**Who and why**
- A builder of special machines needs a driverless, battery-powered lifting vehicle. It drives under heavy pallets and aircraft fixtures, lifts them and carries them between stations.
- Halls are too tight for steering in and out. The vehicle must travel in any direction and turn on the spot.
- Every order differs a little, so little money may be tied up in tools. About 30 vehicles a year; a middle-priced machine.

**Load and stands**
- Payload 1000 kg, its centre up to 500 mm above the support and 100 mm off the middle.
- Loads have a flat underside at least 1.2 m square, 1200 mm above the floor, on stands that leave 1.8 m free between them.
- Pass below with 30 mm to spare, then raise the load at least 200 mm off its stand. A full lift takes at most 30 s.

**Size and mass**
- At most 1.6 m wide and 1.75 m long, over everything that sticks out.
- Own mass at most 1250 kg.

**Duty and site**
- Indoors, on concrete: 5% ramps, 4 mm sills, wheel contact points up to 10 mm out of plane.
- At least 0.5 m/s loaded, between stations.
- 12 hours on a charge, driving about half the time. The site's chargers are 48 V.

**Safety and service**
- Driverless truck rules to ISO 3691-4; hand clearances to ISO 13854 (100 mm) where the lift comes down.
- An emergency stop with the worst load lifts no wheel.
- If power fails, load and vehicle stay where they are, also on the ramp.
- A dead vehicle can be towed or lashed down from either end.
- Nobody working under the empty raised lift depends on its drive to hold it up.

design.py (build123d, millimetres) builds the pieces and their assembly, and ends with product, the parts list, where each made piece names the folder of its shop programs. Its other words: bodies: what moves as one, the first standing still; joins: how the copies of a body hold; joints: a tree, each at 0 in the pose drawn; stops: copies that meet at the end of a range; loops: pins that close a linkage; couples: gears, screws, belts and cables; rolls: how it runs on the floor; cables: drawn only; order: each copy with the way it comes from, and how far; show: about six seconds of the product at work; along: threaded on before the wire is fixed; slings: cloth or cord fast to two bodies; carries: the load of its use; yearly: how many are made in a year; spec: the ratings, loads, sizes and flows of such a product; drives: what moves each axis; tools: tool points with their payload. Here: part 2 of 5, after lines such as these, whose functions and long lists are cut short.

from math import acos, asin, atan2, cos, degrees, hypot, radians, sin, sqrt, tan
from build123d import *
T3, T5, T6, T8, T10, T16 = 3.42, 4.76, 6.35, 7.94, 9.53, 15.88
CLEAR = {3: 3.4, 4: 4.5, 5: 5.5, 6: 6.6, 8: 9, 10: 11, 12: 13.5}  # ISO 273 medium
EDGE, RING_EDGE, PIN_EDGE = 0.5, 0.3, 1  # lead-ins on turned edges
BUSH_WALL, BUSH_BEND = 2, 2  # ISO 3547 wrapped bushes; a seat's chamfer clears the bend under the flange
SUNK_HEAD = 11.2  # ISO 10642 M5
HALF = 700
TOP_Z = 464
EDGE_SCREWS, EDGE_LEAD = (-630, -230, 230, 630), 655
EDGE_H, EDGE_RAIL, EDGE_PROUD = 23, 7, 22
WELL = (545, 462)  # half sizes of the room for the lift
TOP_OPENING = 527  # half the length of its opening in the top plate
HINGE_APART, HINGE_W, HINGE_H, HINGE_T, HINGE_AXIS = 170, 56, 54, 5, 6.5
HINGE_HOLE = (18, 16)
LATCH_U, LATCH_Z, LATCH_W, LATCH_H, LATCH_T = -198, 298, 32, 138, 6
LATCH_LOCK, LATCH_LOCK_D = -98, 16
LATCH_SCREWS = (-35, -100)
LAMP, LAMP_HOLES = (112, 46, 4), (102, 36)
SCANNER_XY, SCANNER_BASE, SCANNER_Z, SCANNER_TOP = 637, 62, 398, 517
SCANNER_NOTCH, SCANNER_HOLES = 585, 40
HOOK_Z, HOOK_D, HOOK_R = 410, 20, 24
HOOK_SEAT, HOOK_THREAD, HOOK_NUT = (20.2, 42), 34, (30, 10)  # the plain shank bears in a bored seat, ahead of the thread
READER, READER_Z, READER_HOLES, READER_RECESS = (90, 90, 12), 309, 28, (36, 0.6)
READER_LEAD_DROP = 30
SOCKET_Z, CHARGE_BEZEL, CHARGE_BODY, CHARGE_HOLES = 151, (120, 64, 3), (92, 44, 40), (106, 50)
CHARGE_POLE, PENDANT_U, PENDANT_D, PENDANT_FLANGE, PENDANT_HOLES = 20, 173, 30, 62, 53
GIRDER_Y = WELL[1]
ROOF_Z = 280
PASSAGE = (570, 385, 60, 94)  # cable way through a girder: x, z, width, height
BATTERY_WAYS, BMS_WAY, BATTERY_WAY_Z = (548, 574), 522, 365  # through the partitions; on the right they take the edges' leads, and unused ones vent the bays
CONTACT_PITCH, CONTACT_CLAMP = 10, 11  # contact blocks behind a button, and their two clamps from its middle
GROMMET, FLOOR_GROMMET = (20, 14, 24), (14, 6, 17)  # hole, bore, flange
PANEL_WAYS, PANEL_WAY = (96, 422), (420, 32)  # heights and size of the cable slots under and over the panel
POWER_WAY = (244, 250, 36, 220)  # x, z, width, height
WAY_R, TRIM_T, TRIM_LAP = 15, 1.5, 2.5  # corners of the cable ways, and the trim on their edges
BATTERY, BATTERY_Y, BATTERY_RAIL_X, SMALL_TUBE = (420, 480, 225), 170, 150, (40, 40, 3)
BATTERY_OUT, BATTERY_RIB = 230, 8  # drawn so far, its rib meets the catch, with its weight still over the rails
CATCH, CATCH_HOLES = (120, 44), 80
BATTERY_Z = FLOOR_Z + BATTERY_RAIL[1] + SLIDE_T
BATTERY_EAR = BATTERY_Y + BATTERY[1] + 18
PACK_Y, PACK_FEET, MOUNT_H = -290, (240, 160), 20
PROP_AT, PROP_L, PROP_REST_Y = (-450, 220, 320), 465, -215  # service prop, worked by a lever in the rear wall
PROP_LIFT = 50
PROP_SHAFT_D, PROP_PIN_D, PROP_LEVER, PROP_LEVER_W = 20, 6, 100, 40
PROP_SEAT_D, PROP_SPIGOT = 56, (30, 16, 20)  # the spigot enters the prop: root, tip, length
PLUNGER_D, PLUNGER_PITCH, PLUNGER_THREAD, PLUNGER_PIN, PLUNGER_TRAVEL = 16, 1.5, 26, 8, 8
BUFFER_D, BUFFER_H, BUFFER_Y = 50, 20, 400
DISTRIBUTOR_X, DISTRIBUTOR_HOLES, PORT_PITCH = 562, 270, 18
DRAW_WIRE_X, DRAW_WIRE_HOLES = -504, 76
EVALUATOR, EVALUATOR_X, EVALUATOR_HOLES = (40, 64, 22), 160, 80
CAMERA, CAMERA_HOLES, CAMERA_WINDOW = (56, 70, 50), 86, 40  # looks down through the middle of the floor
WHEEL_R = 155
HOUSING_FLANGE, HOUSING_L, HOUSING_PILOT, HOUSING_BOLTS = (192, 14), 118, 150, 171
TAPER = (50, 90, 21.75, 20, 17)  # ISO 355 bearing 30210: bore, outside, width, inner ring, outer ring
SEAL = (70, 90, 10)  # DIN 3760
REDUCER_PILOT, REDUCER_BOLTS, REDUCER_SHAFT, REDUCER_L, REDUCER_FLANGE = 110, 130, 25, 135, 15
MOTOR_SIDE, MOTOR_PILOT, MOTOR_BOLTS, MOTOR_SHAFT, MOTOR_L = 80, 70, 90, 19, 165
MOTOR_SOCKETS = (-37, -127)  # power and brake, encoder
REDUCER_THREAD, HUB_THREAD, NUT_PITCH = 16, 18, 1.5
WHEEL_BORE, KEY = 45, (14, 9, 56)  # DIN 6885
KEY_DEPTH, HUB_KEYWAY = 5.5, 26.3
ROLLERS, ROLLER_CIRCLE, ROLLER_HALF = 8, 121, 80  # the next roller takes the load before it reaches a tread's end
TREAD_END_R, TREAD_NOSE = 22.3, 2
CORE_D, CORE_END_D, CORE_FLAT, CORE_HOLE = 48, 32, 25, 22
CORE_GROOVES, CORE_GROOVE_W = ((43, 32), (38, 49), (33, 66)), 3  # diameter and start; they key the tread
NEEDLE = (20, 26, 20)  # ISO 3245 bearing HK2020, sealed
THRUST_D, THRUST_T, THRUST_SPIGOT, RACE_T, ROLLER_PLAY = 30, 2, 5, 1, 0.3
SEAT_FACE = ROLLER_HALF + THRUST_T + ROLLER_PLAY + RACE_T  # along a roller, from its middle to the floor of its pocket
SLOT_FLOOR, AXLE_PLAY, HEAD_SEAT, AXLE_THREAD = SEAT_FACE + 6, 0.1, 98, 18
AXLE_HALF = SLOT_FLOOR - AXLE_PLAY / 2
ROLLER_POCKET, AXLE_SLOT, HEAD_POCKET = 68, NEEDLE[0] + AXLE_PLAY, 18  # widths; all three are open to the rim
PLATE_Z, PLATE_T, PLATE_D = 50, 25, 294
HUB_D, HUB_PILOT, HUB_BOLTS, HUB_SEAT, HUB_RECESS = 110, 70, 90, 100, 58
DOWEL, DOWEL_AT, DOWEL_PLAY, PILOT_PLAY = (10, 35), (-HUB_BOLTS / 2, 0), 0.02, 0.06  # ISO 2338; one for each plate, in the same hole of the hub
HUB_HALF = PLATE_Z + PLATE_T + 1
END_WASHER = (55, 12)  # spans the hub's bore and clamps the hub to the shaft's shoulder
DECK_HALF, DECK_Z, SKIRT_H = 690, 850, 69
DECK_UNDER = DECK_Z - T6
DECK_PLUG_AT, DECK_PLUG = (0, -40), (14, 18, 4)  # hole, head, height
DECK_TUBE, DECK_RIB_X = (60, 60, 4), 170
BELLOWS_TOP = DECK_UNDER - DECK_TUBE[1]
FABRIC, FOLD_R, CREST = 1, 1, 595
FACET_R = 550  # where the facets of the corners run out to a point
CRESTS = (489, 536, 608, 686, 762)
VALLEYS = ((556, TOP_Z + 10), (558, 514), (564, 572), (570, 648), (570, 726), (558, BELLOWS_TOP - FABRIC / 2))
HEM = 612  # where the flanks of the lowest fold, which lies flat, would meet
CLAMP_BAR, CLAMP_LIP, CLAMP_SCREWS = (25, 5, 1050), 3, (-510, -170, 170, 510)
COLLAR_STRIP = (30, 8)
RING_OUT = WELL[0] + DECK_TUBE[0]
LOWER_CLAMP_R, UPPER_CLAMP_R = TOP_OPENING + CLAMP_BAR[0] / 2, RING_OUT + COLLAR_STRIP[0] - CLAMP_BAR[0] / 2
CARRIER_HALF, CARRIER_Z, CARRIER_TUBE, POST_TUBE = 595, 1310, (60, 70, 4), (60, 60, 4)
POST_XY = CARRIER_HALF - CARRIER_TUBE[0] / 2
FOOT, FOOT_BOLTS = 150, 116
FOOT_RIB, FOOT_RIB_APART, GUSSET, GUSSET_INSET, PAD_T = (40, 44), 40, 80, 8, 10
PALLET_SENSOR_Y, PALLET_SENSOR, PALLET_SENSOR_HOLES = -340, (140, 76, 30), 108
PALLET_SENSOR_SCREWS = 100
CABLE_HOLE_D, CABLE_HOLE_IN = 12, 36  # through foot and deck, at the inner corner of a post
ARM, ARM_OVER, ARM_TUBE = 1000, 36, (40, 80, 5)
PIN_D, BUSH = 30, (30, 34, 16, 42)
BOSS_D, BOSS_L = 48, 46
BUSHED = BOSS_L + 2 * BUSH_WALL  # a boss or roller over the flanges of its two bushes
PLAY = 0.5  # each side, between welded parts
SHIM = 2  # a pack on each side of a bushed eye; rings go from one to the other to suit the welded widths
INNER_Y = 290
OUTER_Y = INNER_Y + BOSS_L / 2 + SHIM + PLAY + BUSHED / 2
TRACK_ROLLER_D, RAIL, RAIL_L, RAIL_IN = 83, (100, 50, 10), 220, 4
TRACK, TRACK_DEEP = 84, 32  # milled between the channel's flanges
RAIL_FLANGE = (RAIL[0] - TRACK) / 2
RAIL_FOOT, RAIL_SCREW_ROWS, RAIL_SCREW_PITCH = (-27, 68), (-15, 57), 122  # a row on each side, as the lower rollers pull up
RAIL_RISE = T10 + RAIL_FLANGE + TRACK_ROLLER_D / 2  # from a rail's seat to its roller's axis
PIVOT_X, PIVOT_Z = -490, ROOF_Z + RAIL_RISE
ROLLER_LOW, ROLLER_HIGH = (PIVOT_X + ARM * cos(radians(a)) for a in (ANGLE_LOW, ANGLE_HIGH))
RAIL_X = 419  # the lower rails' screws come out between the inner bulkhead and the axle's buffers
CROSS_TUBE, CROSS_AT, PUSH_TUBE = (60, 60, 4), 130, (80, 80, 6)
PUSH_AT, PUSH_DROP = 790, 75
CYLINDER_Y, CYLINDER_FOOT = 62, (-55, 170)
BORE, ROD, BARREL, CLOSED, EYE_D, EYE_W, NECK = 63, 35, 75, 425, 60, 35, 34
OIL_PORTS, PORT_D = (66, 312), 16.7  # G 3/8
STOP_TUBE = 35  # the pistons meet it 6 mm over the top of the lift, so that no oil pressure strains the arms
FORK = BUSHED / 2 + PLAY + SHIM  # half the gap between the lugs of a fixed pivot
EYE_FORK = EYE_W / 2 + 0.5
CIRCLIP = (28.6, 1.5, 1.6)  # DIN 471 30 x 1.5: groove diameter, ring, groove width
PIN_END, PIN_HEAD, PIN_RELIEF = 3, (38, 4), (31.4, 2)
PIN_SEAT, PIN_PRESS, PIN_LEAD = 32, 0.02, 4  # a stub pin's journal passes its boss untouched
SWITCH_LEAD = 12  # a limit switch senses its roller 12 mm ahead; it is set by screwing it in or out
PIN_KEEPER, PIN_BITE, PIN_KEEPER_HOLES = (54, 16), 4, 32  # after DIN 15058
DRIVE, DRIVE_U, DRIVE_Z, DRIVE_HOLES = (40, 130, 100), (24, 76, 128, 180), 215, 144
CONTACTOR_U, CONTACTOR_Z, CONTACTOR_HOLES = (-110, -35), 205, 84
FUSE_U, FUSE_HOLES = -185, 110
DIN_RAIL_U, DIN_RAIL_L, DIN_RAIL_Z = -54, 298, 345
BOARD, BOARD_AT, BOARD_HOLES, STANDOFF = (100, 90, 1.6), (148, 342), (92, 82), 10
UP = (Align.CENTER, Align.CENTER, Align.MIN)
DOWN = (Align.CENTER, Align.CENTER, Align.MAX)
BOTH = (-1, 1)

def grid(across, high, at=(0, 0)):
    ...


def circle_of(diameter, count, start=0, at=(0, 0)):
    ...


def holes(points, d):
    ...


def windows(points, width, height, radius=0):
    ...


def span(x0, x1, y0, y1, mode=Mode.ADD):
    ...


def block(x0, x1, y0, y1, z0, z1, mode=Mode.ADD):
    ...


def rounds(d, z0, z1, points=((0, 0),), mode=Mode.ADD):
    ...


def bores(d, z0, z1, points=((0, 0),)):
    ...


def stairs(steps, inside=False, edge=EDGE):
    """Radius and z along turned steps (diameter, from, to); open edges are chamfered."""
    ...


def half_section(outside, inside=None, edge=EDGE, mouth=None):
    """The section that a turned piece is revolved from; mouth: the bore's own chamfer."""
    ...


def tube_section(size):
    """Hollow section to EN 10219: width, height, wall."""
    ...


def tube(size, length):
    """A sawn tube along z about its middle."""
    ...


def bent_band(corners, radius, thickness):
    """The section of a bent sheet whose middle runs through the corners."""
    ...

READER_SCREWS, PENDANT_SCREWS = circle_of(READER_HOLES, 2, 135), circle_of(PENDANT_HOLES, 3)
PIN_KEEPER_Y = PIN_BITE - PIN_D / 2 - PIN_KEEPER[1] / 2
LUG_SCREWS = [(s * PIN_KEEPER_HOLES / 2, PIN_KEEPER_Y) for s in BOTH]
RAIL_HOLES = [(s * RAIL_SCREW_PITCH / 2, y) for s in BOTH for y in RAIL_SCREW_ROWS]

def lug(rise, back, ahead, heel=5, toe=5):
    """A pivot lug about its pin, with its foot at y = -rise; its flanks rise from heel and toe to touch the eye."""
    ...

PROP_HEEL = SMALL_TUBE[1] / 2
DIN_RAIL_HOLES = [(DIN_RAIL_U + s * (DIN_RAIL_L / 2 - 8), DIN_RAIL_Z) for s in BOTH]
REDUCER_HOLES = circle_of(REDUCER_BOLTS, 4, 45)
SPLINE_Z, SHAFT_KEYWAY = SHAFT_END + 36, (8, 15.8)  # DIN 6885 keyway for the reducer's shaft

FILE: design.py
HUB = (
    [(HUB_PILOT - PILOT_PLAY, -HUB_HALF, -PLATE_Z), (HUB_D, -PLATE_Z, PLATE_Z), (HUB_PILOT - PILOT_PLAY, PLATE_Z, HUB_HALF)],
    [(WHEEL_BORE, -HUB_HALF, HUB_SEAT - HUB_HALF), (HUB_RECESS, HUB_SEAT - HUB_HALF, HUB_HALF)],
)
HUB_HOLES = circle_of(HUB_BOLTS, ROLLERS, 180 / ROLLERS)


def make_hub():
    with BuildPart() as hub:
        revolve(half_section(*HUB), axis=Axis.Z)
        block(0, HUB_KEYWAY, -KEY[0] / 2, KEY[0] / 2, -HUB_HALF, HUB_SEAT - HUB_HALF + 1, Mode.SUBTRACT)
        for s in BOTH:
            bores(8, s * PLATE_Z, s * (PLATE_Z - HUB_THREAD), HUB_HOLES)
        bores(DOWEL[0], -PLATE_Z, PLATE_Z, [DOWEL_AT])
    return hub.part


WASHER = [(END_WASHER[0], 0, END_WASHER[1])], [(CLEAR[12], 0, END_WASHER[1])]


def make_end_washer():
    with BuildPart() as washer:
        revolve(half_section(*WASHER), axis=Axis.Z)
    return washer.part


def roller_place(hand, k):
    """A roller's frame in its wheel: z along its axle."""
    return Rot(0, 0, k * 360 / ROLLERS) * Pos(ROLLER_CIRCLE, 0, 0) * Rot(-hand * 45, 0, 0)


WHEEL_DISC = [(PLATE_D, 0, PLATE_T)], [(HUB_PILOT, 0, PLATE_T)]


def wheel_plate(hand):
    """z = 0 is the inner face. The wheel's load presses each axle onto the round end of its slot."""
    with BuildPart() as seat:
        for width, floor, way_out in ((ROLLER_POCKET, SEAT_FACE, -1), (AXLE_SLOT, SLOT_FLOOR, -1), (HEAD_POCKET, HEAD_SEAT, 1)):
            with BuildSketch(Plane.XY.offset(floor)):
                Circle(width / 2)
                span(0, PLATE_D / 2 - ROLLER_CIRCLE + 2, -width / 2, width / 2)
            extrude(amount=way_out * 2 * PLATE_T)
        rounds(CLEAR[8], SLOT_FLOOR, HEAD_SEAT)
    with BuildPart() as plate:
        revolve(half_section(*WHEEL_DISC, edge=PIN_EDGE), axis=Axis.Z)
        bores(CLEAR[8], 0, PLATE_T, HUB_HOLES)
        bores(DOWEL[0] + DOWEL_PLAY, 0, PLATE_T, [DOWEL_AT])
        with Locations(*[Pos(0, 0, -PLATE_Z) * roller_place(hand, k) for k in range(ROLLERS)]):
            add(seat.part, mode=Mode.SUBTRACT)
    return plate.part


def make_right_hand_plate():
    return wheel_plate(1)


def make_left_hand_plate():
    return wheel_plate(-1)


CORE_PROFILE = [(CORE_END_D / 2, -ROLLER_HALF), (CORE_D / 2, -CORE_FLAT), (CORE_D / 2, CORE_FLAT), (CORE_END_D / 2, ROLLER_HALF)]
NEEDLE_Z, NEEDLE_SEAT = ROLLER_HALF - THRUST_SPIGOT - NEEDLE[2], NEEDLE[1] - 0.03  # R6, for drawn cups in light metal
CORE_BORE = [(NEEDLE_SEAT, -ROLLER_HALF, PLAY - NEEDLE_Z), (CORE_HOLE, PLAY - NEEDLE_Z, NEEDLE_Z - PLAY), (NEEDLE_SEAT, NEEDLE_Z - PLAY, ROLLER_HALF)]


def make_roller_core():
    with BuildPart() as core:
        with BuildSketch(Plane.XZ):
            Polygon(*CORE_PROFILE, *stairs(CORE_BORE, True)[::-1], align=None)
            for s in BOTH:
                for d, z in CORE_GROOVES:
                    span(d / 2, CORE_D / 2, s * z, s * (z + CORE_GROOVE_W), Mode.SUBTRACT)
        revolve(axis=Axis.Z)
    return core.part


def make_tread():
    """Its arc makes the eight rollers one circle, seen along the axle."""
    with BuildPart() as tread:
        with BuildSketch(Plane.XZ) as barrel:
            with BuildLine():
                ThreePointArc((TREAD_END_R, -ROLLER_HALF), (WHEEL_R - ROLLER_CIRCLE, 0), (TREAD_END_R, ROLLER_HALF))
                Polyline((TREAD_END_R, -ROLLER_HALF), CORE_PROFILE[0], CORE_PROFILE[-1], (TREAD_END_R, ROLLER_HALF))
            make_face()
            fillet(barrel.vertices().group_by(Axis.X)[-1], TREAD_NOSE)
        revolve(axis=Axis.Z)
        add(make_roller_core(), mode=Mode.SUBTRACT)
    return tread.part


THRUST_RING = [(NEEDLE[1] + 0.02, -THRUST_SPIGOT, 0), (THRUST_D, 0, THRUST_T)], [(NEEDLE[0] + 0.5, -THRUST_SPIGOT, THRUST_T)]


def make_thrust_ring():
    with BuildPart() as ring:
        revolve(half_section(*THRUST_RING, edge=RING_EDGE), axis=Axis.Z)
    return ring.part


ROLLER_AXLE = [(NEEDLE[0], -AXLE_HALF, AXLE_HALF)]


def make_roller_axle():
    """The needles run on it. A short screw draws each end to its plate, so that no preload shortens it."""
    with BuildPart() as axle:
        revolve(half_section(ROLLER_AXLE, edge=PIN_EDGE), axis=Axis.Z)
        for s in BOTH:
            bores(8, s * AXLE_HALF, s * (AXLE_HALF - AXLE_THREAD))
    return axle.part


# ---------------------------------------------------------------- scissor


def make_arm():
    with BuildPart() as arm:
        extrude(tube_section(ARM_TUBE), amount=ARM / 2 + ARM_OVER, both=True)
        with BuildSketch(Plane.YZ):
            with Locations(*[(0, k * ARM / 2) for k in (-1, 0, 1)]):
                Circle(BOSS_D / 2)
        extrude(amount=ARM_TUBE[0], both=True, mode=Mode.SUBTRACT)
    return arm.part


BUSH_BOSS = [(BOSS_D - 0.1, -BOSS_L / 2, BOSS_L / 2)], [(BUSH[1], -BOSS_L / 2, BOSS_L / 2)]
PIN_BOSS = BUSH_BOSS[0], [(PIN_SEAT, -BOSS_L / 2, BOSS_L / 2)]
TRACK_ROLLER = [(TRACK_ROLLER_D, -BOSS_L / 2, BOSS_L / 2)], BUSH_BOSS[1]


def make_bush_boss():
    with BuildPart() as boss:
        revolve(half_section(*BUSH_BOSS, mouth=BUSH_BEND), axis=Axis.Z)
    return boss.part


def make_pin_boss():
    with BuildPart() as boss:
        revolve(half_section(*PIN_BOSS), axis=Axis.Z)
    return boss.part


def make_track_roller():
    with BuildPart() as roller:
        revolve(half_section(*TRACK_ROLLER, mouth=BUSH_BEND), axis=Axis.Z)
    return roller.part


def make_inner_cross_tube():
    return tube(CROSS_TUBE, 2 * INNER_Y - ARM_TUBE[0])


def make_outer_cross_tube():
    return tube(CROSS_TUBE, 2 * OUTER_Y - ARM_TUBE[0])


def make_push_tube():
    return tube(PUSH_TUBE, 2 * INNER_Y - ARM_TUBE[0])


def make_push_lug():
    flat = PUSH_TUBE[0] / 2 - 8
    return lug(PUSH_DROP - PUSH_TUBE[1] / 2, flat, flat)


STUB_GRIP = BOSS_L / 2 + BUSHED + 2 * (PLAY + SHIM)
GROOVE_END = STUB_GRIP + CIRCLIP[2]
STUB_PIN = [
    (PIN_HEAD[0], -BOSS_L / 2 - PIN_HEAD[1], -BOSS_L / 2), (PIN_RELIEF[0], -BOSS_L / 2, PIN_RELIEF[1] - BOSS_L / 2),
    (PIN_SEAT + PIN_PRESS, PIN_RELIEF[1] - BOSS_L / 2, BOSS_L / 2 - PIN_LEAD),
    (PIN_D, BOSS_L / 2, STUB_GRIP), (CIRCLIP[0], STUB_GRIP, GROOVE_END), (PIN_D, GROOVE_END, GROOVE_END + PIN_END),
]
LUG_GRIP, CYLINDER_GRIP = FORK + T10, CYLINDER_Y + EYE_FORK + T10  # from a pin's middle to the face of its outer lug
PIN_SLOT = T8 + 0.4
LUG_PIN, CYLINDER_PIN = ([(PIN_D, -grip - 2, grip + PIN_SLOT + 5)] for grip in (LUG_GRIP, CYLINDER_GRIP))


def make_stub_pin():
    """A cone leads from its journal to its seat; head and circlip keep it in its boss both ways."""
    with BuildPart() as pin:
        revolve(half_section(STUB_PIN, edge=PIN_EDGE), axis=Axis.Z)
    return pin.part


def kept_pin(steps, grip):
    with BuildPart() as pin:
        revolve(half_section(steps, edge=PIN_EDGE), axis=Axis.Z)
        block(-PIN_D, PIN_D, -PIN_D, PIN_BITE - PIN_D / 2, grip, grip + PIN_SLOT, Mode.SUBTRACT)
    return pin.part


def make_lug_pin():
    return kept_pin(LUG_PIN, LUG_GRIP)


def make_cylinder_pin():
    return kept_pin(CYLINDER_PIN, CYLINDER_GRIP)


def make_pin_keeper():
    with BuildPart() as keeper:
        with BuildSketch():
            with Locations((0, PIN_KEEPER_Y)):
                RectangleRounded(*PIN_KEEPER, 3)
            holes(LUG_SCREWS, CLEAR[6])
        extrude(amount=T8)
    return keeper.part


SWITCH_HOLES = [(RAIL_X - x, TRACK_DEEP / 2 - RAIL_IN) for x in (ROLLER_LOW + SWITCH_LEAD, ROLLER_HIGH - SWITCH_LEAD)]  # the right rail, which has the switches, is turned round


def make_rail():
    """Along x; y = 0 is the middle of its roller, z = 0 lies on its foot."""
    with BuildPart() as rail:
        block(-RAIL_L / 2, RAIL_L / 2, -RAIL_IN, RAIL[1] - RAIL_IN, 0, RAIL[0])
        block(-RAIL_L / 2, RAIL_L / 2, -RAIL_IN, RAIL[1] - RAIL_IN - RAIL[2], RAIL[2], RAIL[0] - RAIL[2], Mode.SUBTRACT)
        block(-RAIL_L / 2, RAIL_L / 2, -RAIL_IN, TRACK_DEEP - RAIL_IN, RAIL_FLANGE, RAIL_FLANGE + TRACK, Mode.SUBTRACT)
        bores(12, RAIL[0] - RAIL_FLANGE, RAIL[0], SWITCH_HOLES)  # M12 x 1 for the limit switches
    return rail.part


def make_rail_foot():
    with BuildPart() as foot:
        with BuildSketch():
            span(-RAIL_L / 2, RAIL_L / 2, *RAIL_FOOT)
            holes(RAIL_HOLES, CLEAR[8])
        extrude(amount=T10)
    return foot.part


# ---------------------------------------------------------------- deck, bellows and carrier

POSTS = grid(2 * POST_XY, 2 * POST_XY)
FOOT_HOLES = [hole for post in POSTS for hole in grid(FOOT_BOLTS, FOOT_BOLTS, post)]


def make_deck_plate():
    with BuildPart() as plate:
        with BuildSketch():
            RectangleRounded(2 * DECK_HALF, 2 * DECK_HALF, 2)
            holes(FOOT_HOLES, CLEAR[12])
            holes([(CABLE_HOLE_IN - POST_XY,) * 2], CABLE_HOLE_D)
            holes([DECK_PLUG_AT], DECK_PLUG[0])
        extrude(amount=T6)
    return plate.part


def make_skirt():
    with BuildPart() as skirt:  # welded on, as the brake takes no fold of this length
        with BuildSketch():
            span(-DECK_HALF, DECK_HALF - T3, DECK_Z - SKIRT_H, DECK_UNDER)
        extrude(amount=T3)
    return skirt.part


def make_deck_beam():
    return tube(DECK_TUBE, 2 * RING_OUT)


def make_deck_rib():
    return tube(DECK_TUBE, 2 * WELL[0])


def make_collar_strip():
    """Welded along the deck's frame, it takes the screws of the bellows' upper collar."""
    with BuildPart() as strip:
        block(-CLAMP_BAR[2] / 2, CLAMP_BAR[2] / 2, RING_OUT, RING_OUT + COLLAR_STRIP[0], 0, COLLAR_STRIP[1])
        bores(4, 0, COLLAR_STRIP[1], [(u, UPPER_CLAMP_R) for u in CLAMP_SCREWS])
    return strip.part


PROP_BEAM_L = WELL[0] + PROP_AT[0] + DECK_TUBE[0] / 2
PROP_SEAT_H = BELLOWS_TOP + PROP_LIFT - PROP_AT[2] - PROP_L
PROP_SEAT = stairs([(PROP_SEAT_D, 0, PROP_SEAT_H)]) + [(PROP_SPIGOT[0] / 2, PROP_SEAT_H), (PROP_SPIGOT[0] / 2, PROP_SEAT_H + 8), (PROP_SPIGOT[1] / 2, PROP_SEAT_H + PROP_SPIGOT[2])]


def make_prop_beam():
    return tube(DECK_TUBE, PROP_BEAM_L)


def make_prop_seat():
    with BuildPart() as seat:
        with BuildSketch(Plane.XZ):
            Polygon((0, 0), *PROP_SEAT, (0, PROP_SEAT[-1][1]), align=None)
        revolve(axis=Axis.Z)
    return seat.part


def make_deck_lug():
    """Its heel is welded to the end beam."""
    return lug(RAIL_RISE + T10, WELL[0] + PIVOT_X, 45, heel=50)


BOLT_PAD = [(36, 0, 16)], [(12, 0, 16)]


def make_bolt_pad():
    """Welded under the deck, it gives a carrier bolt its thread."""
    with BuildPart() as pad:
        revolve(half_section(*BOLT_PAD), axis=Axis.Z)
    return pad.part


WIRE_EYE_DROP = 18


def make_wire_tab():
    """The draw wire hooks into it."""
    with BuildPart() as tab:
        with BuildSketch():
            Circle(12)
            Polygon((-12, 0), (12, 0), (40, WIRE_EYE_DROP), (-40, WIRE_EYE_DROP), align=None)
            holes([(0, 0)], 7)
        extrude(amount=T8)
    return tab.part


def make_rail_pad():
    with BuildPart() as pad:
        with BuildSketch():
            span(DECK_RIB_X + DECK_TUBE[0] / 2 - RAIL_X, WELL[0] - RAIL_X, *RAIL_FOOT)
            holes(RAIL_HOLES, 8)
        extrude(amount=T10)
    return pad.part


LOWER_COLLAR, UPPER_COLLAR = TOP_OPENING + CLAMP_LIP, RING_OUT + COLLAR_STRIP[0] - CLAMP_LIP
COLLAR_Z = (TOP_Z + FABRIC / 2, VALLEYS[-1][1])
PLEATS = [(LOWER_COLLAR, COLLAR_Z[0]), (HEM, COLLAR_Z[0]), VALLEYS[0]] + [point for z, valley in zip(CRESTS, VALLEYS[1:]) for point in ((CREST + 2, z), valley)] + [(UPPER_COLLAR, COLLAR_Z[1])]


def pleat_band():
    return bent_band(PLEATS, FOLD_R, FABRIC)


def half_round(section):
    """Runs a section along two sides of a square that has a corner toward +x; the corners are folded to flat facets."""
    apex = FACET_R * sqrt(2)
    mitres = Plane((apex, 0, 0), z_dir=Vector(0, 1).rotate(Axis.Z, 22.5)), Plane((0, apex, 0), z_dir=Vector(1, 0).rotate(Axis.Z, -22.5))
    flanks = ((0, apex - FACET_R, [mitres[0].reverse()]), (45, 0, mitres), (90, apex - FACET_R, [mitres[1].reverse()]))
    with BuildPart() as half:
        for angle, out, ends in flanks:
            with BuildPart():
                with BuildSketch(Plane.XZ.rotated((0, 0, angle))):
                    with Locations((out, 0)):
                        add(section)
                extrude(amount=HALF, both=True)
                for end in (*ends, Plane.ZX, Plane.YZ):
                    split(bisect_by=end)
        mirror(about=Plane.XZ)
    return half.part


COLLAR_HOLES = [[tuple(Vector(r, u).rotate(Axis.Z, s * 45))[:2] for s in BOTH for u in CLAMP_SCREWS] for r in (LOWER_CLAMP_R, UPPER_CLAMP_R)]


def make_bellows_half():
    with BuildPart() as half:
        add(half_round(pleat_band()))
        for z, spots in zip(COLLAR_Z, COLLAR_HOLES):
            bores(CLEAR[4], z - FABRIC, z + FABRIC, spots)
    return half.part


BAR_HALF = CLAMP_BAR[0] / 2
CLAMP_PROFILE = [(-BAR_HALF, -FABRIC), (CLAMP_LIP - BAR_HALF, -FABRIC), (CLAMP_LIP - BAR_HALF, 0), (BAR_HALF, 0), (BAR_HALF, CLAMP_BAR[1]), (-BAR_HALF, CLAMP_BAR[1])]


def make_clamp_bar():
    """A tarpaulin clamping profile; its lip covers the cloth's raw edge."""
    with BuildPart() as bar:
        with BuildSketch(Plane.YZ):
            Polygon(*CLAMP_PROFILE, align=None)
        extrude(amount=CLAMP_BAR[2] / 2, both=True)
        bores(CLEAR[4], 0, CLAMP_BAR[1], [(u, 0) for u in CLAMP_SCREWS])
    return bar.part


POST_Z = (DECK_Z + T10, CARRIER_Z - CARRIER_TUBE[1])


def make_carrier_foot():
    with BuildPart() as foot:
        with BuildSketch():
            RectangleRounded(FOOT, FOOT, 6)
            holes(grid(FOOT_BOLTS, FOOT_BOLTS), CLEAR[12])
            holes([(0, 0)], 20)  # vents the post
            holes([(CABLE_HOLE_IN, CABLE_HOLE_IN)], CABLE_HOLE_D)
        extrude(amount=T10)
    return foot.part


def make_carrier_post():
    return tube(POST_TUBE, POST_Z[1] - POST_Z[0])


def carrier_beam(sensor):
    """Along z, mitred; +x is its inner side."""
    with BuildPart() as beam:
        extrude(tube_section(CARRIER_TUBE), amount=CARRIER_HALF, both=True)
        for s in BOTH:
            split(bisect_by=Plane((0, 0, s * POST_XY), z_dir=(1, 0, s)), keep=Keep.BOTTOM)
        if sensor:
            with Locations(*[Plane((CARRIER_TUBE[0] / 2, 0, PALLET_SENSOR_Y + s * PALLET_SENSOR_HOLES / 2), z_dir=(1, 0, 0)) for s in BOTH]):
                Cylinder(4 / 2, 2 * CARRIER_TUBE[2] + 1, mode=Mode.SUBTRACT)
    return beam.part


def make_carrier_beam():
    return carrier_beam(False)


def make_sensor_beam():
    return carrier_beam(True)


def triangle(a, b, land):
    with BuildPart() as plate:
        with BuildSketch():
            Polygon((0, 0), (a, 0), (a, land), (land, b), (0, b), align=None)
        extrude(amount=T6)
    return plate.part


def make_foot_rib():
    return triangle(*FOOT_RIB, 8)


def make_gusset():
    return triangle(GUSSET, GUSSET, 6)


def make_pad():
    inner = CARRIER_HALF - CARRIER_TUBE[0]
    with BuildPart() as pad:
        with BuildSketch():
            Polygon((-CARRIER_HALF, -CARRIER_HALF), (CARRIER_HALF, -CARRIER_HALF), (inner, -inner), (-inner, -inner), align=None)
        extrude(amount=PAD_T)
    return pad.part


# ---------------------------------------------------------------- bought parts

SOCKET_KEY = {3: 2, 4: 2.5, 5: 3, 6: 5, 8: 6, 10: 8, 12: 10}


def hexagon(across, z0, z1, mode=Mode.ADD):
    with Locations((0, 0, z0)):
        add(Solid.extrude(Face(Wire.make_polygon(circle_of(across / cos(radians(30)), 6))), (0, 0, z1 - z0)), mode=mode)


def make_cap_screw(d, length):
    head = {6: 10, 8: 13, 10: 16, 12: 18}[d]
    with BuildPart() as screw:
        rounds(head, 0, d)
        chamfer(screw.edges().sort_by(Axis.Z)[-1], d / 12)
        rounds(d, -length, 0)
        hexagon(SOCKET_KEY[d], 0.45 * d, d, Mode.SUBTRACT)
    return screw.part


def make_button_screw(d, length):
    with BuildPart() as screw:
        with BuildSketch(Plane.XZ):
            with BuildLine():
                Polyline((0.38 * d, 0.55 * d), (0, 0.55 * d), (0, -length), (d / 2, -length), (d / 2, 0), (0.95 * d, 0), (0.95 * d, 0.08 * d))
                RadiusArc((0.95 * d, 0.08 * d), (0.38 * d, 0.55 * d), -1.1 * d)
            make_face()
        revolve(axis=Axis.Z)
        hexagon(min(SOCKET_KEY[d], 5), 0.15 * d, d, Mode.SUBTRACT)
    return screw.part

def make_countersunk_screw(d, length):
    with BuildPart() as screw:
        Cone(d / 2, 1.12 * d, 0.62 * d, align=DOWN)
        rounds(d, -length, -0.62 * d)
        hexagon(SOCKET_KEY[d], -0.44 * d, 0, Mode.SUBTRACT)
    return screw.part


def make_hook_nut():
    with BuildPart() as nut:  # ISO 4035 M20
        hexagon(HOOK_NUT[0], 0, HOOK_NUT[1])
        bores(HOOK_D, 0, HOOK_NUT[1])
    return nut.part


def make_locknut(d):
    across, body, height = {8: (13, 6.8, 9.2), 12: (18, 10.8, 14.4)}[d]  # ISO 7040
    with BuildPart() as nut:
        hexagon(across, 0, body)
        with Locations((0, 0, body)):
            Cone(0.47 * across, 0.4 * across, height - body, align=UP)
        bores(d, 0, height)
    return nut.part


def make_set_screw():
    with BuildPart() as screw:  # ISO 4026 M5 x 8
        rounds(5, -8, 0)
        hexagon(2.5, -3, 0, Mode.SUBTRACT)
    return screw.part


def ring(inside, outside, z0, z1):
    with BuildPart() as part:
        rounds(outside, z0, z1)
        bores(inside, z0, z1)
    return part.part


WASHERS = {8: (8.4, 16, 1.6), 12: (13, 24, 2.5)}  # ISO 7089
CAM_WASHER = (5.3, 15, 1.2)  # ISO 7093 M5


def make_washer(bore, outside, thickness):
    return ring(bore, outside, 0, thickness)


def make_spring_pin():
    with BuildPart() as pin:  # ISO 8752
        revolve(half_section([(PROP_PIN_D, -PROP_HEEL, PROP_HEEL)], [(3.6, -PROP_HEEL, PROP_HEEL)], RING_EDGE), axis=Axis.Z)
    return pin.part


def make_dowel():
    with BuildPart() as dowel:  # ISO 2338 m6
        revolve(half_section([(DOWEL[0], 0, DOWEL[1])], edge=PIN_EDGE), axis=Axis.Z)
    return dowel.part


def make_plunger_body():
    with BuildPart() as body:
        rounds(PLUNGER_D, -PLUNGER_THREAD, 0)
        chamfer(body.edges().group_by(Axis.Z)[0], 0.6 * PLUNGER_PITCH)
        hexagon(19, 0, 8)
        bores(PLUNGER_PIN + 0.06, -PLUNGER_THREAD, 8)
    return body.part


def make_plunger_pin():
    with BuildPart() as pin:
        revolve(half_section([(PLUNGER_PIN, -PLUNGER_THREAD - PLUNGER_TRAVEL, 8.3), (19, 8.3, 18), (31, 25, 37.3)]), axis=Axis.Z)
    return pin.part


def grommet(size, panel):
    """The panel lies from z = 0 up."""
    hole, bore, flange = size
    with BuildPart() as part:
        revolve(half_section([(flange, -2, 0), (hole, 0, panel), (flange, panel, panel + 2)], [(bore, -2, panel + 2)]), axis=Axis.Z)
    return part.part


def make_grommet():
    return grommet(GROMMET, T3)


def make_floor_grommet():
    return grommet(FLOOR_GROMMET, T6)


def make_deck_plug():
    hole, head, height = DECK_PLUG
    with BuildPart() as plug:
        revolve(half_section([(hole + 2, -2, 0), (hole, 0, T6)]), axis=Axis.Z)
        rounds(head, T6, T6 + height)
        fillet(plug.edges().sort_by(Axis.Z)[-1], height - 1)
    return plug.part


def edge_trim(width, height):
    """A U-section strip round a cable way in a girder, which lies from z = 0 up."""
    with BuildPart() as trim:
        for lap, z0, z1 in ((TRIM_LAP, -TRIM_T, 0), (0, 0, T6), (TRIM_LAP, T6, T6 + TRIM_T)):
            with BuildSketch(Plane.XY.offset(z0)):
                RectangleRounded(width + 2 * lap, height + 2 * lap, WAY_R + lap)
                windows([(0, 0)], width - 2 * TRIM_T, height - 2 * TRIM_T, WAY_R - TRIM_T)
            extrude(amount=z1 - z0)
    return trim.part


def make_passage_trim():
    return edge_trim(*PASSAGE[2:])


def make_panel_way_trim():
    return edge_trim(*PANEL_WAY)


def make_power_way_trim():
    return edge_trim(*POWER_WAY[2:])


def make_release_knob():
    with BuildPart() as knob:
        rounds(6, -T6 - 10, 0)
        hexagon(10, 0, 5)
        rounds(5, 5, 20)
        rounds(25, 20, 30)
        fillet(knob.edges().sort_by(Axis.Z)[-1], 3)
    return knob.part


def flanged_bush(bore, outside, length, flange):
    with BuildPart() as bush:
        revolve(half_section([(outside, BUSH_WALL - length, 0), (flange, 0, BUSH_WALL)], [(bore + 0.08, BUSH_WALL - length, BUSH_WALL)], RING_EDGE), axis=Axis.Z)
        fillet(bush.edges().filter_by(GeomType.CIRCLE).filter_by_position(Axis.Z, -0.1, 0.1).sort_by(SortBy.RADIUS)[0], BUSH_BEND)
    return bush.part


def make_circlip():
    inner = CIRCLIP[0] / 2
    with BuildPart() as clip:
        with BuildSketch():
            with Locations((0, 0.7)):
                Circle(inner + 2.8)
            span(-6.1, 6.1, -inner - 4.4, -inner + 3)
            holes([(0, 0)], CIRCLIP[0])
            span(-2.1, 2.1, -2 * inner, 0, Mode.SUBTRACT)
            holes([(s * 4.1, -inner - 2.4) for s in BOTH], 2)
        extrude(amount=CIRCLIP[1])
    return clip.part


def make_needle_bearing():
    bore, outside, length = NEEDLE
    with BuildPart() as bearing:  # the cup with its ring of needles
        revolve(half_section([(outside, 0, length)], [(bore + 0.8, 0, 1.5), (bore + 0.06, 1.5, length - 1.5), (bore + 0.8, length - 1.5, length)], 0.4), axis=Axis.Z)
    return bearing.part


def make_bearing_cup():
    with BuildPart() as cup:
        with BuildSketch(Plane.XZ):
            Polygon((36.75, 0), (TAPER[1] / 2 - 1, 0), (TAPER[1] / 2, 1), (TAPER[1] / 2, TAPER[4]), (41.6, TAPER[4]), align=None)
        revolve(axis=Axis.Z)
    return cup.part


def make_bearing_cone():
    bore, _, width, inner, _ = TAPER
    with BuildPart() as cone:  # the inner ring with its ring of rollers
        with BuildSketch(Plane.XZ):
            Polygon((bore / 2, width - inner), (29, width - inner), (37.41, 2.5), (41.26, 16), (34, 18), (34, width), (bore / 2 + 1, width), (bore / 2, width - 1), align=None)
        revolve(axis=Axis.Z)
    return cone.part


def make_shaft_seal():
    shaft, bore, width = (v / 2 for v in SEAL)
    with BuildPart() as seal:
        with BuildSketch(Plane.XZ):
            Polygon((shaft + 1.5, 0), (bore, 0), (bore, 2 * width), (bore - 2, 2 * width), (bore - 2, 2.5), (shaft + 3.5, 2.5), (shaft + 3.5, 8), (shaft + 1, 8.5), (shaft, 7), align=None)
        revolve(axis=Axis.Z)
    return seal.part


def make_o_ring():
    with BuildPart() as o_ring:
        Torus(REDUCER_PILOT / 2 - 1, 1)
    return o_ring.part


def make_bearing_nut():
    with BuildPart() as nut:
        revolve(half_section([(70, 0, 9), (61, 9, 11)], [(TAPER[0], 0, 11)]), axis=Axis.Z)
        with PolarLocations(35, 4):
            Box(5, 6, 22, mode=Mode.SUBTRACT)
    return nut.part


def make_key():
    with BuildPart() as key:
        with BuildSketch():
            SlotOverall(KEY[2], KEY[0])
        extrude(amount=KEY[1])
    return key.part


MOTOR_HOLES = circle_of(MOTOR_BOLTS, 4, 45)
SET_SCREW = Plane((0, 0, 15 - REDUCER_L), x_dir=(0, 1, 0), z_dir=(-1, 0, 0))


def make_reducer_case():
    with BuildPart() as case:
        with BuildSketch():
            Rectangle(120, 120)
            Circle(HOUSING_PILOT / 2 - 1.5, mode=Mode.INTERSECT)
            holes(REDUCER_HOLES, CLEAR[8])
        extrude(amount=-REDUCER_FLANGE)
        rounds(REDUCER_PILOT - 0.04, 0, 4)
        rounds(115, 25 - REDUCER_L, -REDUCER_FLANGE)
        with BuildSketch(Plane.XY.offset(-REDUCER_L)):
            RectangleRounded(86, 86, 12)
        extrude(amount=25)
        bores(60.1, -REDUCER_L + 60, 0)
        bores(35.1, 0, 4)
        bores(40.1, -REDUCER_L, -REDUCER_L + 60)
        bores(MOTOR_PILOT, -REDUCER_L, 4 - REDUCER_L)
        bores(6, -REDUCER_L, 16 - REDUCER_L, MOTOR_HOLES)
        with Locations(SET_SCREW):
            bores(7, 0, 43)  # for the key that sets the coupling
    return case.part


def make_reducer_output():
    with BuildPart() as shaft:
        rounds(60, -REDUCER_L + 60.1, -0.1)  # the planet carrier
        rounds(35, -0.1, 6)
        rounds(REDUCER_SHAFT - 0.02, 6, 55)
        block(0, SHAFT_KEYWAY[1] - 0.3, 0.02 - SHAFT_KEYWAY[0] / 2, SHAFT_KEYWAY[0] / 2 - 0.02, 14, 46)
    return shaft.part


def make_reducer_input():
    with BuildPart() as collet:
        rounds(40, 5 - REDUCER_L, 59.9 - REDUCER_L)
        bores(MOTOR_SHAFT, -REDUCER_L, 36 - REDUCER_L)
        block(0, 12.3, -3, 3, -REDUCER_L, 36 - REDUCER_L, Mode.SUBTRACT)
        with Locations(SET_SCREW):
            bores(5, 0, 20)
    return collet.part


def make_motor_case():
    with BuildPart() as case:
        with BuildSketch():
            RectangleRounded(MOTOR_SIDE, MOTOR_SIDE, 4)
            holes(MOTOR_HOLES, CLEAR[6])
        extrude(amount=-8)
        with BuildSketch(Plane.XY.offset(-8)):
            Rectangle(MOTOR_SIDE, MOTOR_SIDE)
            windows(grid(MOTOR_SIDE, MOTOR_SIDE), 30, 30, 6)  # room for the screws
        extrude(amount=8 + 25 - MOTOR_L)
        rounds(72, -MOTOR_L, 25 - MOTOR_L)  # the encoder's cap
        rounds(MOTOR_PILOT - 0.04, 0, 3)
        for z, size in zip(MOTOR_SOCKETS, (24, 18)):
            block(MOTOR_SIDE / 2, MOTOR_SIDE / 2 + 18, -size / 2, size / 2, z - size / 2, z + size / 2)
        bores(MOTOR_SHAFT + 0.1, 20 - MOTOR_L, 3)
        bores(44.4, -95, -15)
    return case.part


def make_motor_rotor():
    with BuildPart() as rotor:
        rounds(MOTOR_SHAFT, 20.2 - MOTOR_L, 35)
        rounds(44, -94.8, -15.2)
        block(0, 12, -3, 3, 8, 33)  # its key, DIN 6885 6 x 6
    return rotor.part


def eye(x, way):
    with BuildPart() as end:
        with BuildSketch(Plane.XZ):
            with Locations((x, 0)):
                Circle(EYE_D / 2)
            span(x, x + way * NECK, -0.4 * EYE_D, 0.4 * EYE_D)
            holes([(x, 0)], PIN_D + 0.2)
        extrude(amount=EYE_W / 2, both=True)
    return end.part


PORT_TOP = BARREL / 2 + 10


def make_cylinder_barrel():
    front = CLOSED - NECK - 12
    with BuildPart() as barrel:
        with Locations(Plane.YZ):
            rounds(BARREL, NECK, front)
        chamfer(barrel.edges().filter_by(GeomType.CIRCLE), 2)
        rounds(PORT_D + 8, 0, PORT_TOP, [(x, 0) for x in OIL_PORTS])
        bores(PORT_D, PORT_TOP - 12, PORT_TOP, [(x, 0) for x in OIL_PORTS])
        bores(6, 0, PORT_TOP, [(x + way * 3, 0) for x, way in zip(OIL_PORTS, (0, -1))])
        with Locations(Plane.YZ):
            bores(BORE, NECK + 28, OIL_PORTS[1] - STOP_TUBE)
            bores(ROD + 10, OIL_PORTS[1] - STOP_TUBE, OIL_PORTS[1])
            bores(ROD + 0.1, OIL_PORTS[1], front)
        add(eye(0, 1))
    return barrel.part


def make_cylinder_rod():
    with BuildPart() as rod:
        with Locations(Plane.YZ):
            rounds(BORE - 0.1, NECK + 28, NECK + 78)
            rounds(ROD, NECK + 28, CLOSED - NECK + 2)
        add(eye(CLOSED, -1))
    return rod.part


BURST_VALVE_H = 30


def make_burst_valve():
    with BuildPart() as valve:
        rounds(PORT_D, -10, 0)
        hexagon(22, 0, 18)
        rounds(16, 18, BURST_VALVE_H)
        bores(6, -10, BURST_VALVE_H)
    return valve.part


def make_breather():
    with BuildPart() as plug:
        rounds(PORT_D, -10, 0)
        hexagon(19, 0, 6)
    return plug.part


PACK_TOP, PACK_OUTLETS = 140, [(-18, 35), (-18, -35)]


def make_power_pack():
    with BuildPart() as pump:
        with BuildSketch():
            RectangleRounded(PACK_FEET[0] + 30, PACK_FEET[1] + 30, 8)
            holes(grid(*PACK_FEET), CLEAR[8])
        extrude(amount=5)
        block(-40, 40, -65, 65, 5, PACK_TOP)
        rounds(20, PACK_TOP, PACK_TOP + 15, PACK_OUTLETS)
        rounds(36, PACK_TOP, PACK_TOP + 50, [(18, 0)])  # lowering valve
        rounds(16, PACK_TOP + 50, PACK_TOP + 62, [(18, 0)])  # its hand release
        rounds(22, PACK_TOP, PACK_TOP + 24, [(18, 45), (18, -45)])  # relief and check valves
        rounds(22, PACK_TOP, PACK_TOP + 40, [(-18, 0)])  # pressure sensor
        with Locations(Plane((0, 65, 100), z_dir=(0, 1, 0))):
            rounds(24, 0, 26)  # flow regulator, between the lowering valve and the tank
        with Locations(Plane((0, 0, 75), x_dir=(0, 1, 0), z_dir=(1, 0, 0))):
            rounds(114, 40, 230)  # motor
            rounds(120, -225, -40)  # tank
        fillet(pump.edges().sort_by(Axis.X)[0], 15)
        block(120, 180, -25, 25, 120, 160)  # starting relay
        rounds(32, 125, 155, [(-180, 0)])  # filler and breather
    return pump.part


MOUNT_STUD = 20


def make_rubber_mount():
    with BuildPart() as mount:
        rounds(30, 0, MOUNT_H)
        rounds(8, -MOUNT_STUD, MOUNT_H + MOUNT_STUD)
    return mount.part


def make_buffer():
    with BuildPart() as buffer:
        rounds(BUFFER_D, 0, BUFFER_H)
        fillet(buffer.edges().sort_by(Axis.Z)[-1], 3)
        rounds(10, -7.5, 0)
    return buffer.part


BATTERY_PLUG_X = 200


def make_battery():
    width, depth, height = BATTERY
    ears = [(s * BATTERY_RAIL_X, BATTERY_EAR - BATTERY_Y) for s in BOTH]
    rib = GIRDER_Y + T6 - BATTERY_OUT - BATTERY_Y
    with BuildPart() as battery:
        block(-width / 2, width / 2, 0, depth, 0, height)
        fillet(battery.edges().filter_by(Axis.Z), 6)
        block(-width / 2 + 30, width / 2 - 30, depth, depth + 32, 0, 4)
        bores(CLEAR[6], 0, 4, ears)
        block(-CATCH[0] / 2, CATCH[0] / 2, rib - BATTERY_RIB, rib, height, height + BATTERY_RIB)
        block(-70, 70, depth, depth + 30, 130, 146)  # handle
        block(-56, 56, depth, depth + 18, 130, 146, Mode.SUBTRACT)
        for s in BOTH:  # plugs, just inside the door: load and BMS at the rear, the charger at the front
            block(s * (BATTERY_PLUG_X - 70), s * BATTERY_PLUG_X, BMS_WAY - BATTERY_Y - 14, BATTERY_WAYS[1] - BATTERY_Y + 14, height, BATTERY_WAY_Z - BATTERY_Z + 14)
    return battery.part


def make_edge_rail(length):
    with BuildPart() as rail:
        block(-length / 2, length / 2, -EDGE_H / 2, EDGE_H / 2, 0, EDGE_RAIL)
        bores(5, 0, EDGE_RAIL, [(u, 0) for u in EDGE_SCREWS])
    return rail.part


def make_edge_rubber(length):
    nose = EDGE_PROUD - EDGE_H / 2
    with BuildPart() as rubber:
        with BuildSketch(Plane.YZ):
            with Locations((0, nose)):
                Circle(EDGE_H / 2)
            span(-EDGE_H / 2, EDGE_H / 2, -EDGE_H, nose, Mode.SUBTRACT)
            span(-EDGE_H / 2, EDGE_H / 2, EDGE_RAIL, nose)
            holes([(0, nose + 3)], 9)
        extrude(amount=length / 2, both=True)
    return rubber.part


SIDE_EDGE_L, END_EDGE_L = 2 * HALF, 2 * HALF - 8  # no rail runs past the chassis


def make_side_edge_rubber():
    """Its switching chamber runs on round both corners, as far out as the noses of the end edges."""
    mitre = Plane((HALF, 0, 0), z_dir=(-1, 0, 1))
    with BuildPart() as rubber:
        add(make_edge_rubber(SIDE_EDGE_L + 2 * EDGE_PROUD))
        split(bisect_by=Plane.YZ)
        split(bisect_by=mitre)
        mirror(about=mitre)
        split(bisect_by=Plane.XY)
        block(HALF, HALF + EDGE_RAIL, -EDGE_H / 2, EDGE_H / 2, 0, EDGE_RAIL)
        mirror(about=Plane.YZ)
    return rubber.part


def make_lamp_base():
    with BuildPart() as base:
        with BuildSketch():
            RectangleRounded(*LAMP[:2], 4)
            holes(grid(*LAMP_HOLES), CLEAR[3])
        extrude(amount=LAMP[2])
        rounds(12, -8, 0)
    return base.part


def make_lamp_lens():
    with BuildPart() as lens:
        with BuildSketch(Plane.XY.offset(LAMP[2])):
            with Locations((0, 10), (0, -10)):
                RectangleRounded(LAMP[0] - 20, 17, 5)
        extrude(amount=5)
        fillet(lens.edges().group_by(Axis.Z)[-1], 3)
        block(-40, 40, -4, 4, LAMP[2], LAMP[2] + 1)
    return lens.part


STOP_DEEP, PANEL_NUT = 47, (-8, -2)


def make_stop_body():
    with BuildPart() as body:
        rounds(29.5, 0, 11)
        rounds(22, -13, 0)
        bores(18.3, 5, 11)
    return body.part


def make_stop_head():
    with BuildPart() as head:
        rounds(40, 20, 39)
        fillet(head.edges().sort_by(Axis.Z)[-1], 9.5)
        rounds(18, 10.2, 20)
    return head.part


def make_panel_nut():
    with BuildPart() as nut:
        add(ring(22, 29, *PANEL_NUT))
        bores(2.9, *PANEL_NUT, circle_of(29, 12))
    return nut.part


def make_contact_block(count):
    with BuildPart() as contacts:
        block(-14.75, 14.75, -14.75, 14.75, -19, -13)
        with GridLocations(CONTACT_PITCH, 0, count, 1):
            block(-4.85, 4.85, -19, 19, -STOP_DEEP, -19)
    return contacts.part


def make_reset_button():
    with BuildPart() as button:
        rounds(29.5, 0, 11)
        rounds(23, 11, 13)
        rounds(22, -13, 0)
    return button.part


def make_brake_switch():
    """Its key is drawn out."""
    with BuildPart() as switch:
        add(make_reset_button())
        rounds(18, 13, 22)
        chamfer(switch.edges().sort_by(Axis.Z)[-1], 1)
        block(-1, 1, -4.5, 4.5, 4, 22, Mode.SUBTRACT)
    return switch.part


TOWING_DEEP = 24


def make_towing_socket():
    """With its cap on; the hand switch for towing plugs into it."""
    with BuildPart() as socket:
        rounds(28, 0, 4)
        rounds(24, 4, 20)
        rounds(22, -13, 0)
        rounds(18, -TOWING_DEEP, -13)
    return socket.part


SWITCH_HALF, SWITCH_STUD, AUXILIARY_H = 34, 25, 4


def make_main_switch_knob():
    with BuildPart() as knob:
        with BuildSketch():
            RectangleRounded(64, 64, 6)
        extrude(amount=4)
        rounds(50, 4, 14)
        block(-7, 7, -28, 28, 14, 34)
        rounds(22, -SWITCH_STUD, 0)
    return knob.part


def make_main_switch_body():
    with BuildPart() as body:
        block(-SWITCH_HALF, SWITCH_HALF, -SWITCH_HALF, SWITCH_HALF, -75, -13)
        bores(22, -SWITCH_STUD, -13)
        block(-19, 19, SWITCH_HALF, SWITCH_HALF + AUXILIARY_H, -75, -47)  # clamps of the auxiliary contact
    return body.part


def make_scanner_base():
    with BuildPart() as base:
        with BuildSketch():
            RectangleRounded(SCANNER_BASE, SCANNER_BASE, 5)
        extrude(amount=TOP_Z - SCANNER_Z)
        bores(5, 0, 9, circle_of(SCANNER_HOLES, 2, 90))
    return base.part


def make_scanner_head():
    with BuildPart() as head:
        with BuildSketch(Plane.XZ):
            with BuildLine():
                z0, z1 = TOP_Z - SCANNER_Z, SCANNER_TOP - SCANNER_Z
                Polyline((26, z1 - 8), (27, z1 - 2), (25, z1), (0, z1), (0, z0), (30, z0), (30, z0 + 5), (26, z1 - 8))
            make_face()
        revolve(axis=Axis.Z)
    return head.part


ANTENNA_STUD = 16


def make_antenna():
    with BuildPart() as antenna:
        rounds(8, -ANTENNA_STUD, 0)
        rounds(14, 0, 26)
        rounds(8, 26, 112)
        fillet(antenna.edges().sort_by(Axis.Z)[-1], 3)
    return antenna.part


def make_reader():
    with BuildPart() as reader:
        with BuildSketch():
            RectangleRounded(*READER[:2], 4)
        extrude(amount=READER[2])
        chamfer(reader.edges().group_by(Axis.Z)[-1], 1.5)
        bores(READER_RECESS[0], READER[2] - READER_RECESS[1], READER[2])
        bores(CLEAR[3], 0, READER[2], READER_SCREWS)
        rounds(14, -10, 0, [(0, -READER_LEAD_DROP)])
    return reader.part


def make_charge_bezel():
    with BuildPart() as bezel:
        with BuildSketch():
            RectangleRounded(*CHARGE_BEZEL[:2], 3)
            holes(grid(*CHARGE_HOLES), CLEAR[3])
            windows([(0, 0)], CHARGE_BODY[0] - 6, CHARGE_BODY[1] - 6, 2)
        extrude(amount=CHARGE_BEZEL[2])
    return bezel.part


def make_charge_socket():
    width, height, depth = CHARGE_BODY
    with BuildPart() as socket:
        with BuildSketch():
            RectangleRounded(width, height, 5)
        extrude(amount=-depth)
        block(3 - width / 2, width / 2 - 3, 3 - height / 2, height / 2 - 3, 10 - depth, 0, Mode.SUBTRACT)
        rounds(10, 10 - depth, -8, [(s * CHARGE_POLE, 0) for s in BOTH])
        rounds(3, 10 - depth, -14, [(0, s * 8) for s in BOTH])  # pilot contacts
    return socket.part


def make_pendant_socket():
    with BuildPart() as socket:
        revolve(half_section([(PENDANT_D, -24, 0), (PENDANT_FLANGE, 0, 4), (38, 4, 10), (46, 10, 26)]), axis=Axis.Z)
        bores(CLEAR[3], 0, 4, PENDANT_SCREWS)
    return socket.part


def hinge_leaf(way, knuckles):
    with BuildPart() as leaf:
        block(way * 7, way * HINGE_W / 2, -HINGE_H / 2, HINGE_H / 2, 0, HINGE_T)
        fillet(leaf.edges().filter_by(Axis.Z).group_by(Axis.X)[-1 if way > 0 else 0], 4)
        for v0, v1 in knuckles:
            block(0, way * 7, v0, v1, 1, HINGE_T)
            with Locations(Plane((0, 0, HINGE_AXIS), x_dir=(1, 0, 0), z_dir=(0, 1, 0))):
                rounds(12, v0, v1)
        with Locations(Plane((0, 0, HINGE_AXIS), x_dir=(1, 0, 0), z_dir=(0, 1, 0))):
            rounds(5 if way > 0 else 5.1, -HINGE_H / 2, HINGE_H / 2, mode=Mode.ADD if way > 0 else Mode.SUBTRACT)
        with Locations(*[(way * HINGE_HOLE[0], s * HINGE_HOLE[1], HINGE_T) for s in BOTH]):
            CounterSinkHole(CLEAR[5] / 2, SUNK_HEAD / 2, counter_sink_angle=90)
    return leaf.part


def make_wall_leaf():
    return hinge_leaf(1, [(-HINGE_H / 2, -13), (13, HINGE_H / 2)])


def make_door_leaf():
    return hinge_leaf(-1, [(-12.8, 12.8)])


LATCH_TOP, CAM_Z = 17, -2 * T3 - PLAY


def latch_outline(inset):
    """Round at the bottom."""
    width, top = LATCH_W - 2 * inset, LATCH_TOP - inset
    with BuildSketch() as outline:
        span(-width / 2, width / 2, LATCH_TOP - LATCH_H + LATCH_W / 2, top)
        fillet(outline.vertices().group_by(Axis.Y)[-1], width / 4)
        with Locations((0, LATCH_TOP - LATCH_H + LATCH_W / 2)):
            Circle(width / 2)
    return outline.sketch


def make_latch_body():
    with BuildPart() as body:
        with BuildSketch():
            add(latch_outline(0))
        extrude(amount=LATCH_T)
        rounds(20, CAM_Z + 0.2, 0)
        bores(14.1, CAM_Z, LATCH_T)
        bores(4, 0, LATCH_T - 1, [(0, v) for v in LATCH_SCREWS])
    return body.part


def make_latch_handle():
    with BuildPart() as handle:
        with BuildSketch(Plane.XY.offset(LATCH_T + 0.1)):
            add(latch_outline(5))
        extrude(amount=5)
        with Locations((0, LATCH_LOCK, LATCH_T + 5)):
            rounds(LATCH_LOCK_D, 0, 1)
            block(-1, 1, -4, 4, -2, 1, Mode.SUBTRACT)
        rounds(14, CAM_Z, LATCH_T + 0.1)
        block(-4, 4, -4, 4, CAM_Z - T3 + 0.2, CAM_Z)
        bores(5, CAM_Z - T3, CAM_Z + 7)
    return handle.part


def make_limit_switch():
    with BuildPart() as switch:
        rounds(12, 1 - RAIL_FLANGE, 42)
    return switch.part


def make_switch_nut():
    with BuildPart() as nut:
        hexagon(17, 0, 4)
        bores(12, 0, 4)
    return nut.part


def flanged_case(size, apart):
    """A case on a foot that has a hole for an M4 screw at each end, along y."""
    with BuildPart() as case:
        with BuildSketch():
            RectangleRounded(size[0], apart + 12, 3)
            holes([(0, s * apart / 2) for s in BOTH], CLEAR[4])
        extrude(amount=3)
        with BuildSketch():
            RectangleRounded(size[0], size[1], 3)
        extrude(amount=size[2])
    return case.part


DRIVE_PLUGS = ((-12, 75), (12, 50))  # across and out: motor, encoder
DRIVE_SOCKETS = (52, 30, 10, -10, -30, -52)  # supply, safe stop in and out, bus in and out, brake


def make_servo_drive():
    with BuildPart() as drive:
        add(flanged_case(DRIVE, DRIVE_HOLES))
        for u, w in DRIVE_PLUGS:
            block(u - 6, u + 6, -DRIVE[1] / 2 - 12, -DRIVE[1] / 2, w - 12, w + 12)
        for v in DRIVE_SOCKETS:
            block(-8, 8, v - 9, v + 9, DRIVE[2], DRIVE[2] + 8)
    return drive.part


def make_contactor():
    with BuildPart() as contactor:
        add(flanged_case((56, 68, 60), CONTACTOR_HOLES))
        rounds(14, 60, 72, [(0, 24), (0, -24)])
    return contactor.part


def make_fuse_holder():
    with BuildPart() as holder:
        add(flanged_case((36, 94, 25), FUSE_HOLES))
        rounds(14, 25, 35, [(0, 30), (0, -30)])
    return holder.part


PORTS = [(k + 0.5) * PORT_PITCH for k in range(6, -1, -1)]
PORT_Z = ROOF_Z + 32


def make_distributor():
    with BuildPart() as box:
        add(flanged_case((26, DISTRIBUTOR_HOLES - 14, 20), DISTRIBUTOR_HOLES))
        rounds(14, 20, PORT_Z - ROOF_Z, [(0, s * y) for y in PORTS for s in BOTH])
    return box.part


def make_draw_wire():
    with BuildPart() as encoder:
        add(flanged_case((56, 60, 60), DRAW_WIRE_HOLES))
        rounds(12, 60, 72)
    return encoder.part


EVALUATOR_PORTS, EVALUATOR_TOP = (-PORT_PITCH, 0, PORT_PITCH), EVALUATOR[2] + 10  # an edge, the output, an edge


def make_edge_evaluator():
    with BuildPart() as evaluator:
        add(flanged_case(EVALUATOR, EVALUATOR_HOLES))
        rounds(14, EVALUATOR[2], EVALUATOR_TOP, [(0, y) for y in EVALUATOR_PORTS])
    return evaluator.part


def make_floor_camera():
    with BuildPart() as camera:
        add(flanged_case(CAMERA, CAMERA_HOLES))
        rounds(CAMERA_WINDOW - 1, -4, 0)  # lens and ring light
    return camera.part


SENSOR_TOP = Pos(0, PALLET_SENSOR[1] / 2, PALLET_SENSOR[2] / 2) * Rot(-90, 0, 0)


def make_pallet_sensor():
    width, height, depth = PALLET_SENSOR
    with BuildPart() as sensor:
        block(-width / 2, width / 2, -height / 2, height / 2, 0, 3)
        block(-width / 2, width / 2, height / 2 - 6, height / 2, 0, depth)
        block(-20, 20, -height / 2 - 8, height / 2, 0, depth)
        with Locations(SENSOR_TOP):
            bores(6, -6, 0, circle_of(PALLET_SENSOR_SCREWS, 2))
        bores(CLEAR[4], 0, 3, [(s * PALLET_SENSOR_HOLES / 2, 0) for s in BOTH])
    return sensor.part


def make_din_rail():
    with BuildPart() as rail:  # IEC 60715, 35 x 7.5
        block(-DIN_RAIL_L / 2, DIN_RAIL_L / 2, -13.5, 13.5, 0, 7.5)
        block(-DIN_RAIL_L / 2, DIN_RAIL_L / 2, -17.5, 17.5, 6.5, 7.5)
        block(-DIN_RAIL_L / 2, DIN_RAIL_L / 2, -12.5, 12.5, 1, 7.5, Mode.SUBTRACT)
        bores(CLEAR[4], 0, 1, [(u - DIN_RAIL_U, 0) for u, _ in DIN_RAIL_HOLES])
    return rail.part


MODULE_H, MODULE_DEEP = 90, 100
MODULES = {"Converter": (-178, 44), "Terminal strip": (-139.5, 31), "Safety controller": (-100.5, 45), "Controller": (-27, 100), "Radio": (38, 28), "Power block": (73, 40)}  # u, width


def din_module(name):
    width = MODULES[name][1]
    with BuildPart() as module:
        block(-width / 2, width / 2, -MODULE_H / 2, MODULE_H / 2, 3, MODULE_DEEP)
        chamfer(module.edges().filter_by(Axis.X).group_by(Axis.Z)[-1], 5)
        block(-width / 2, width / 2, -17.5, 17.5, 3, 7.5, Mode.SUBTRACT)
        for s in BOTH:  # the clip behind the rail's lips
            block(-width / 2, width / 2, s * 17, s * 17.5, 5, 6.5)
    return module.part


def make_standoff():
    with BuildPart() as standoff:
        hexagon(5.5, 0, STANDOFF)
        rounds(3, -4, 0)
        bores(3, 3, STANDOFF)
    return standoff.part


# ---------------------------------------------------------------- where each copy sits, and the order of work

PLACES, BODIES = {}, {"chassis": []}
JOINS, JOINTS, LOOPS, COUPLES, STOPS, DRIVES, ORDER = [], [], [], [], [], [], []
ABOVE, BELOW = (0, 0, 1), (0, 0, -1)
FLIP = Rot(180, 0, 0)


def put(piece, place, body="chassis"):
    """Adds a copy of a piece to a body, and gives the copy's name."""
    PLACES.setdefault(piece, []).append(place)
    name = f"{piece}-{len(PLACES[piece])}"
    BODIES.setdefault(body, []).append(name)
    return name


def place_of(copy):
    piece, _, number = copy.rpartition("-")
    return PLACES[piece][int(number) - 1]


def frame(origin, z, x):
    return Location(Plane(origin, x_dir=x, z_dir=z))


def point(place, local=(0, 0, 0)):
    return [round(v, 3) for v in (place * Pos(local)).position]


def way(place, local=(0, 0, 1)):
    return [round(v, 5) for v in (place * Pos(local)).position - place.position]


def step(steps, copies, source=ABOVE, travel=600, path=None, **more):
    copies = [copies] if isinstance(copies, str) else list(copies)
    steps.append({"put": copies, **({"path": [list(move) for move in path]} if path else {"from": list(source), "travel": travel}), **more})


def group(steps, name, inner, source=ABOVE, travel=600, path=None, **more):
    steps.append({"group": name, "steps": inner})
    step(steps, "@" + name, source, travel, path, **more)


def join(how, copy, *others):
    JOINS.extend([copy, other, how] for other in others)
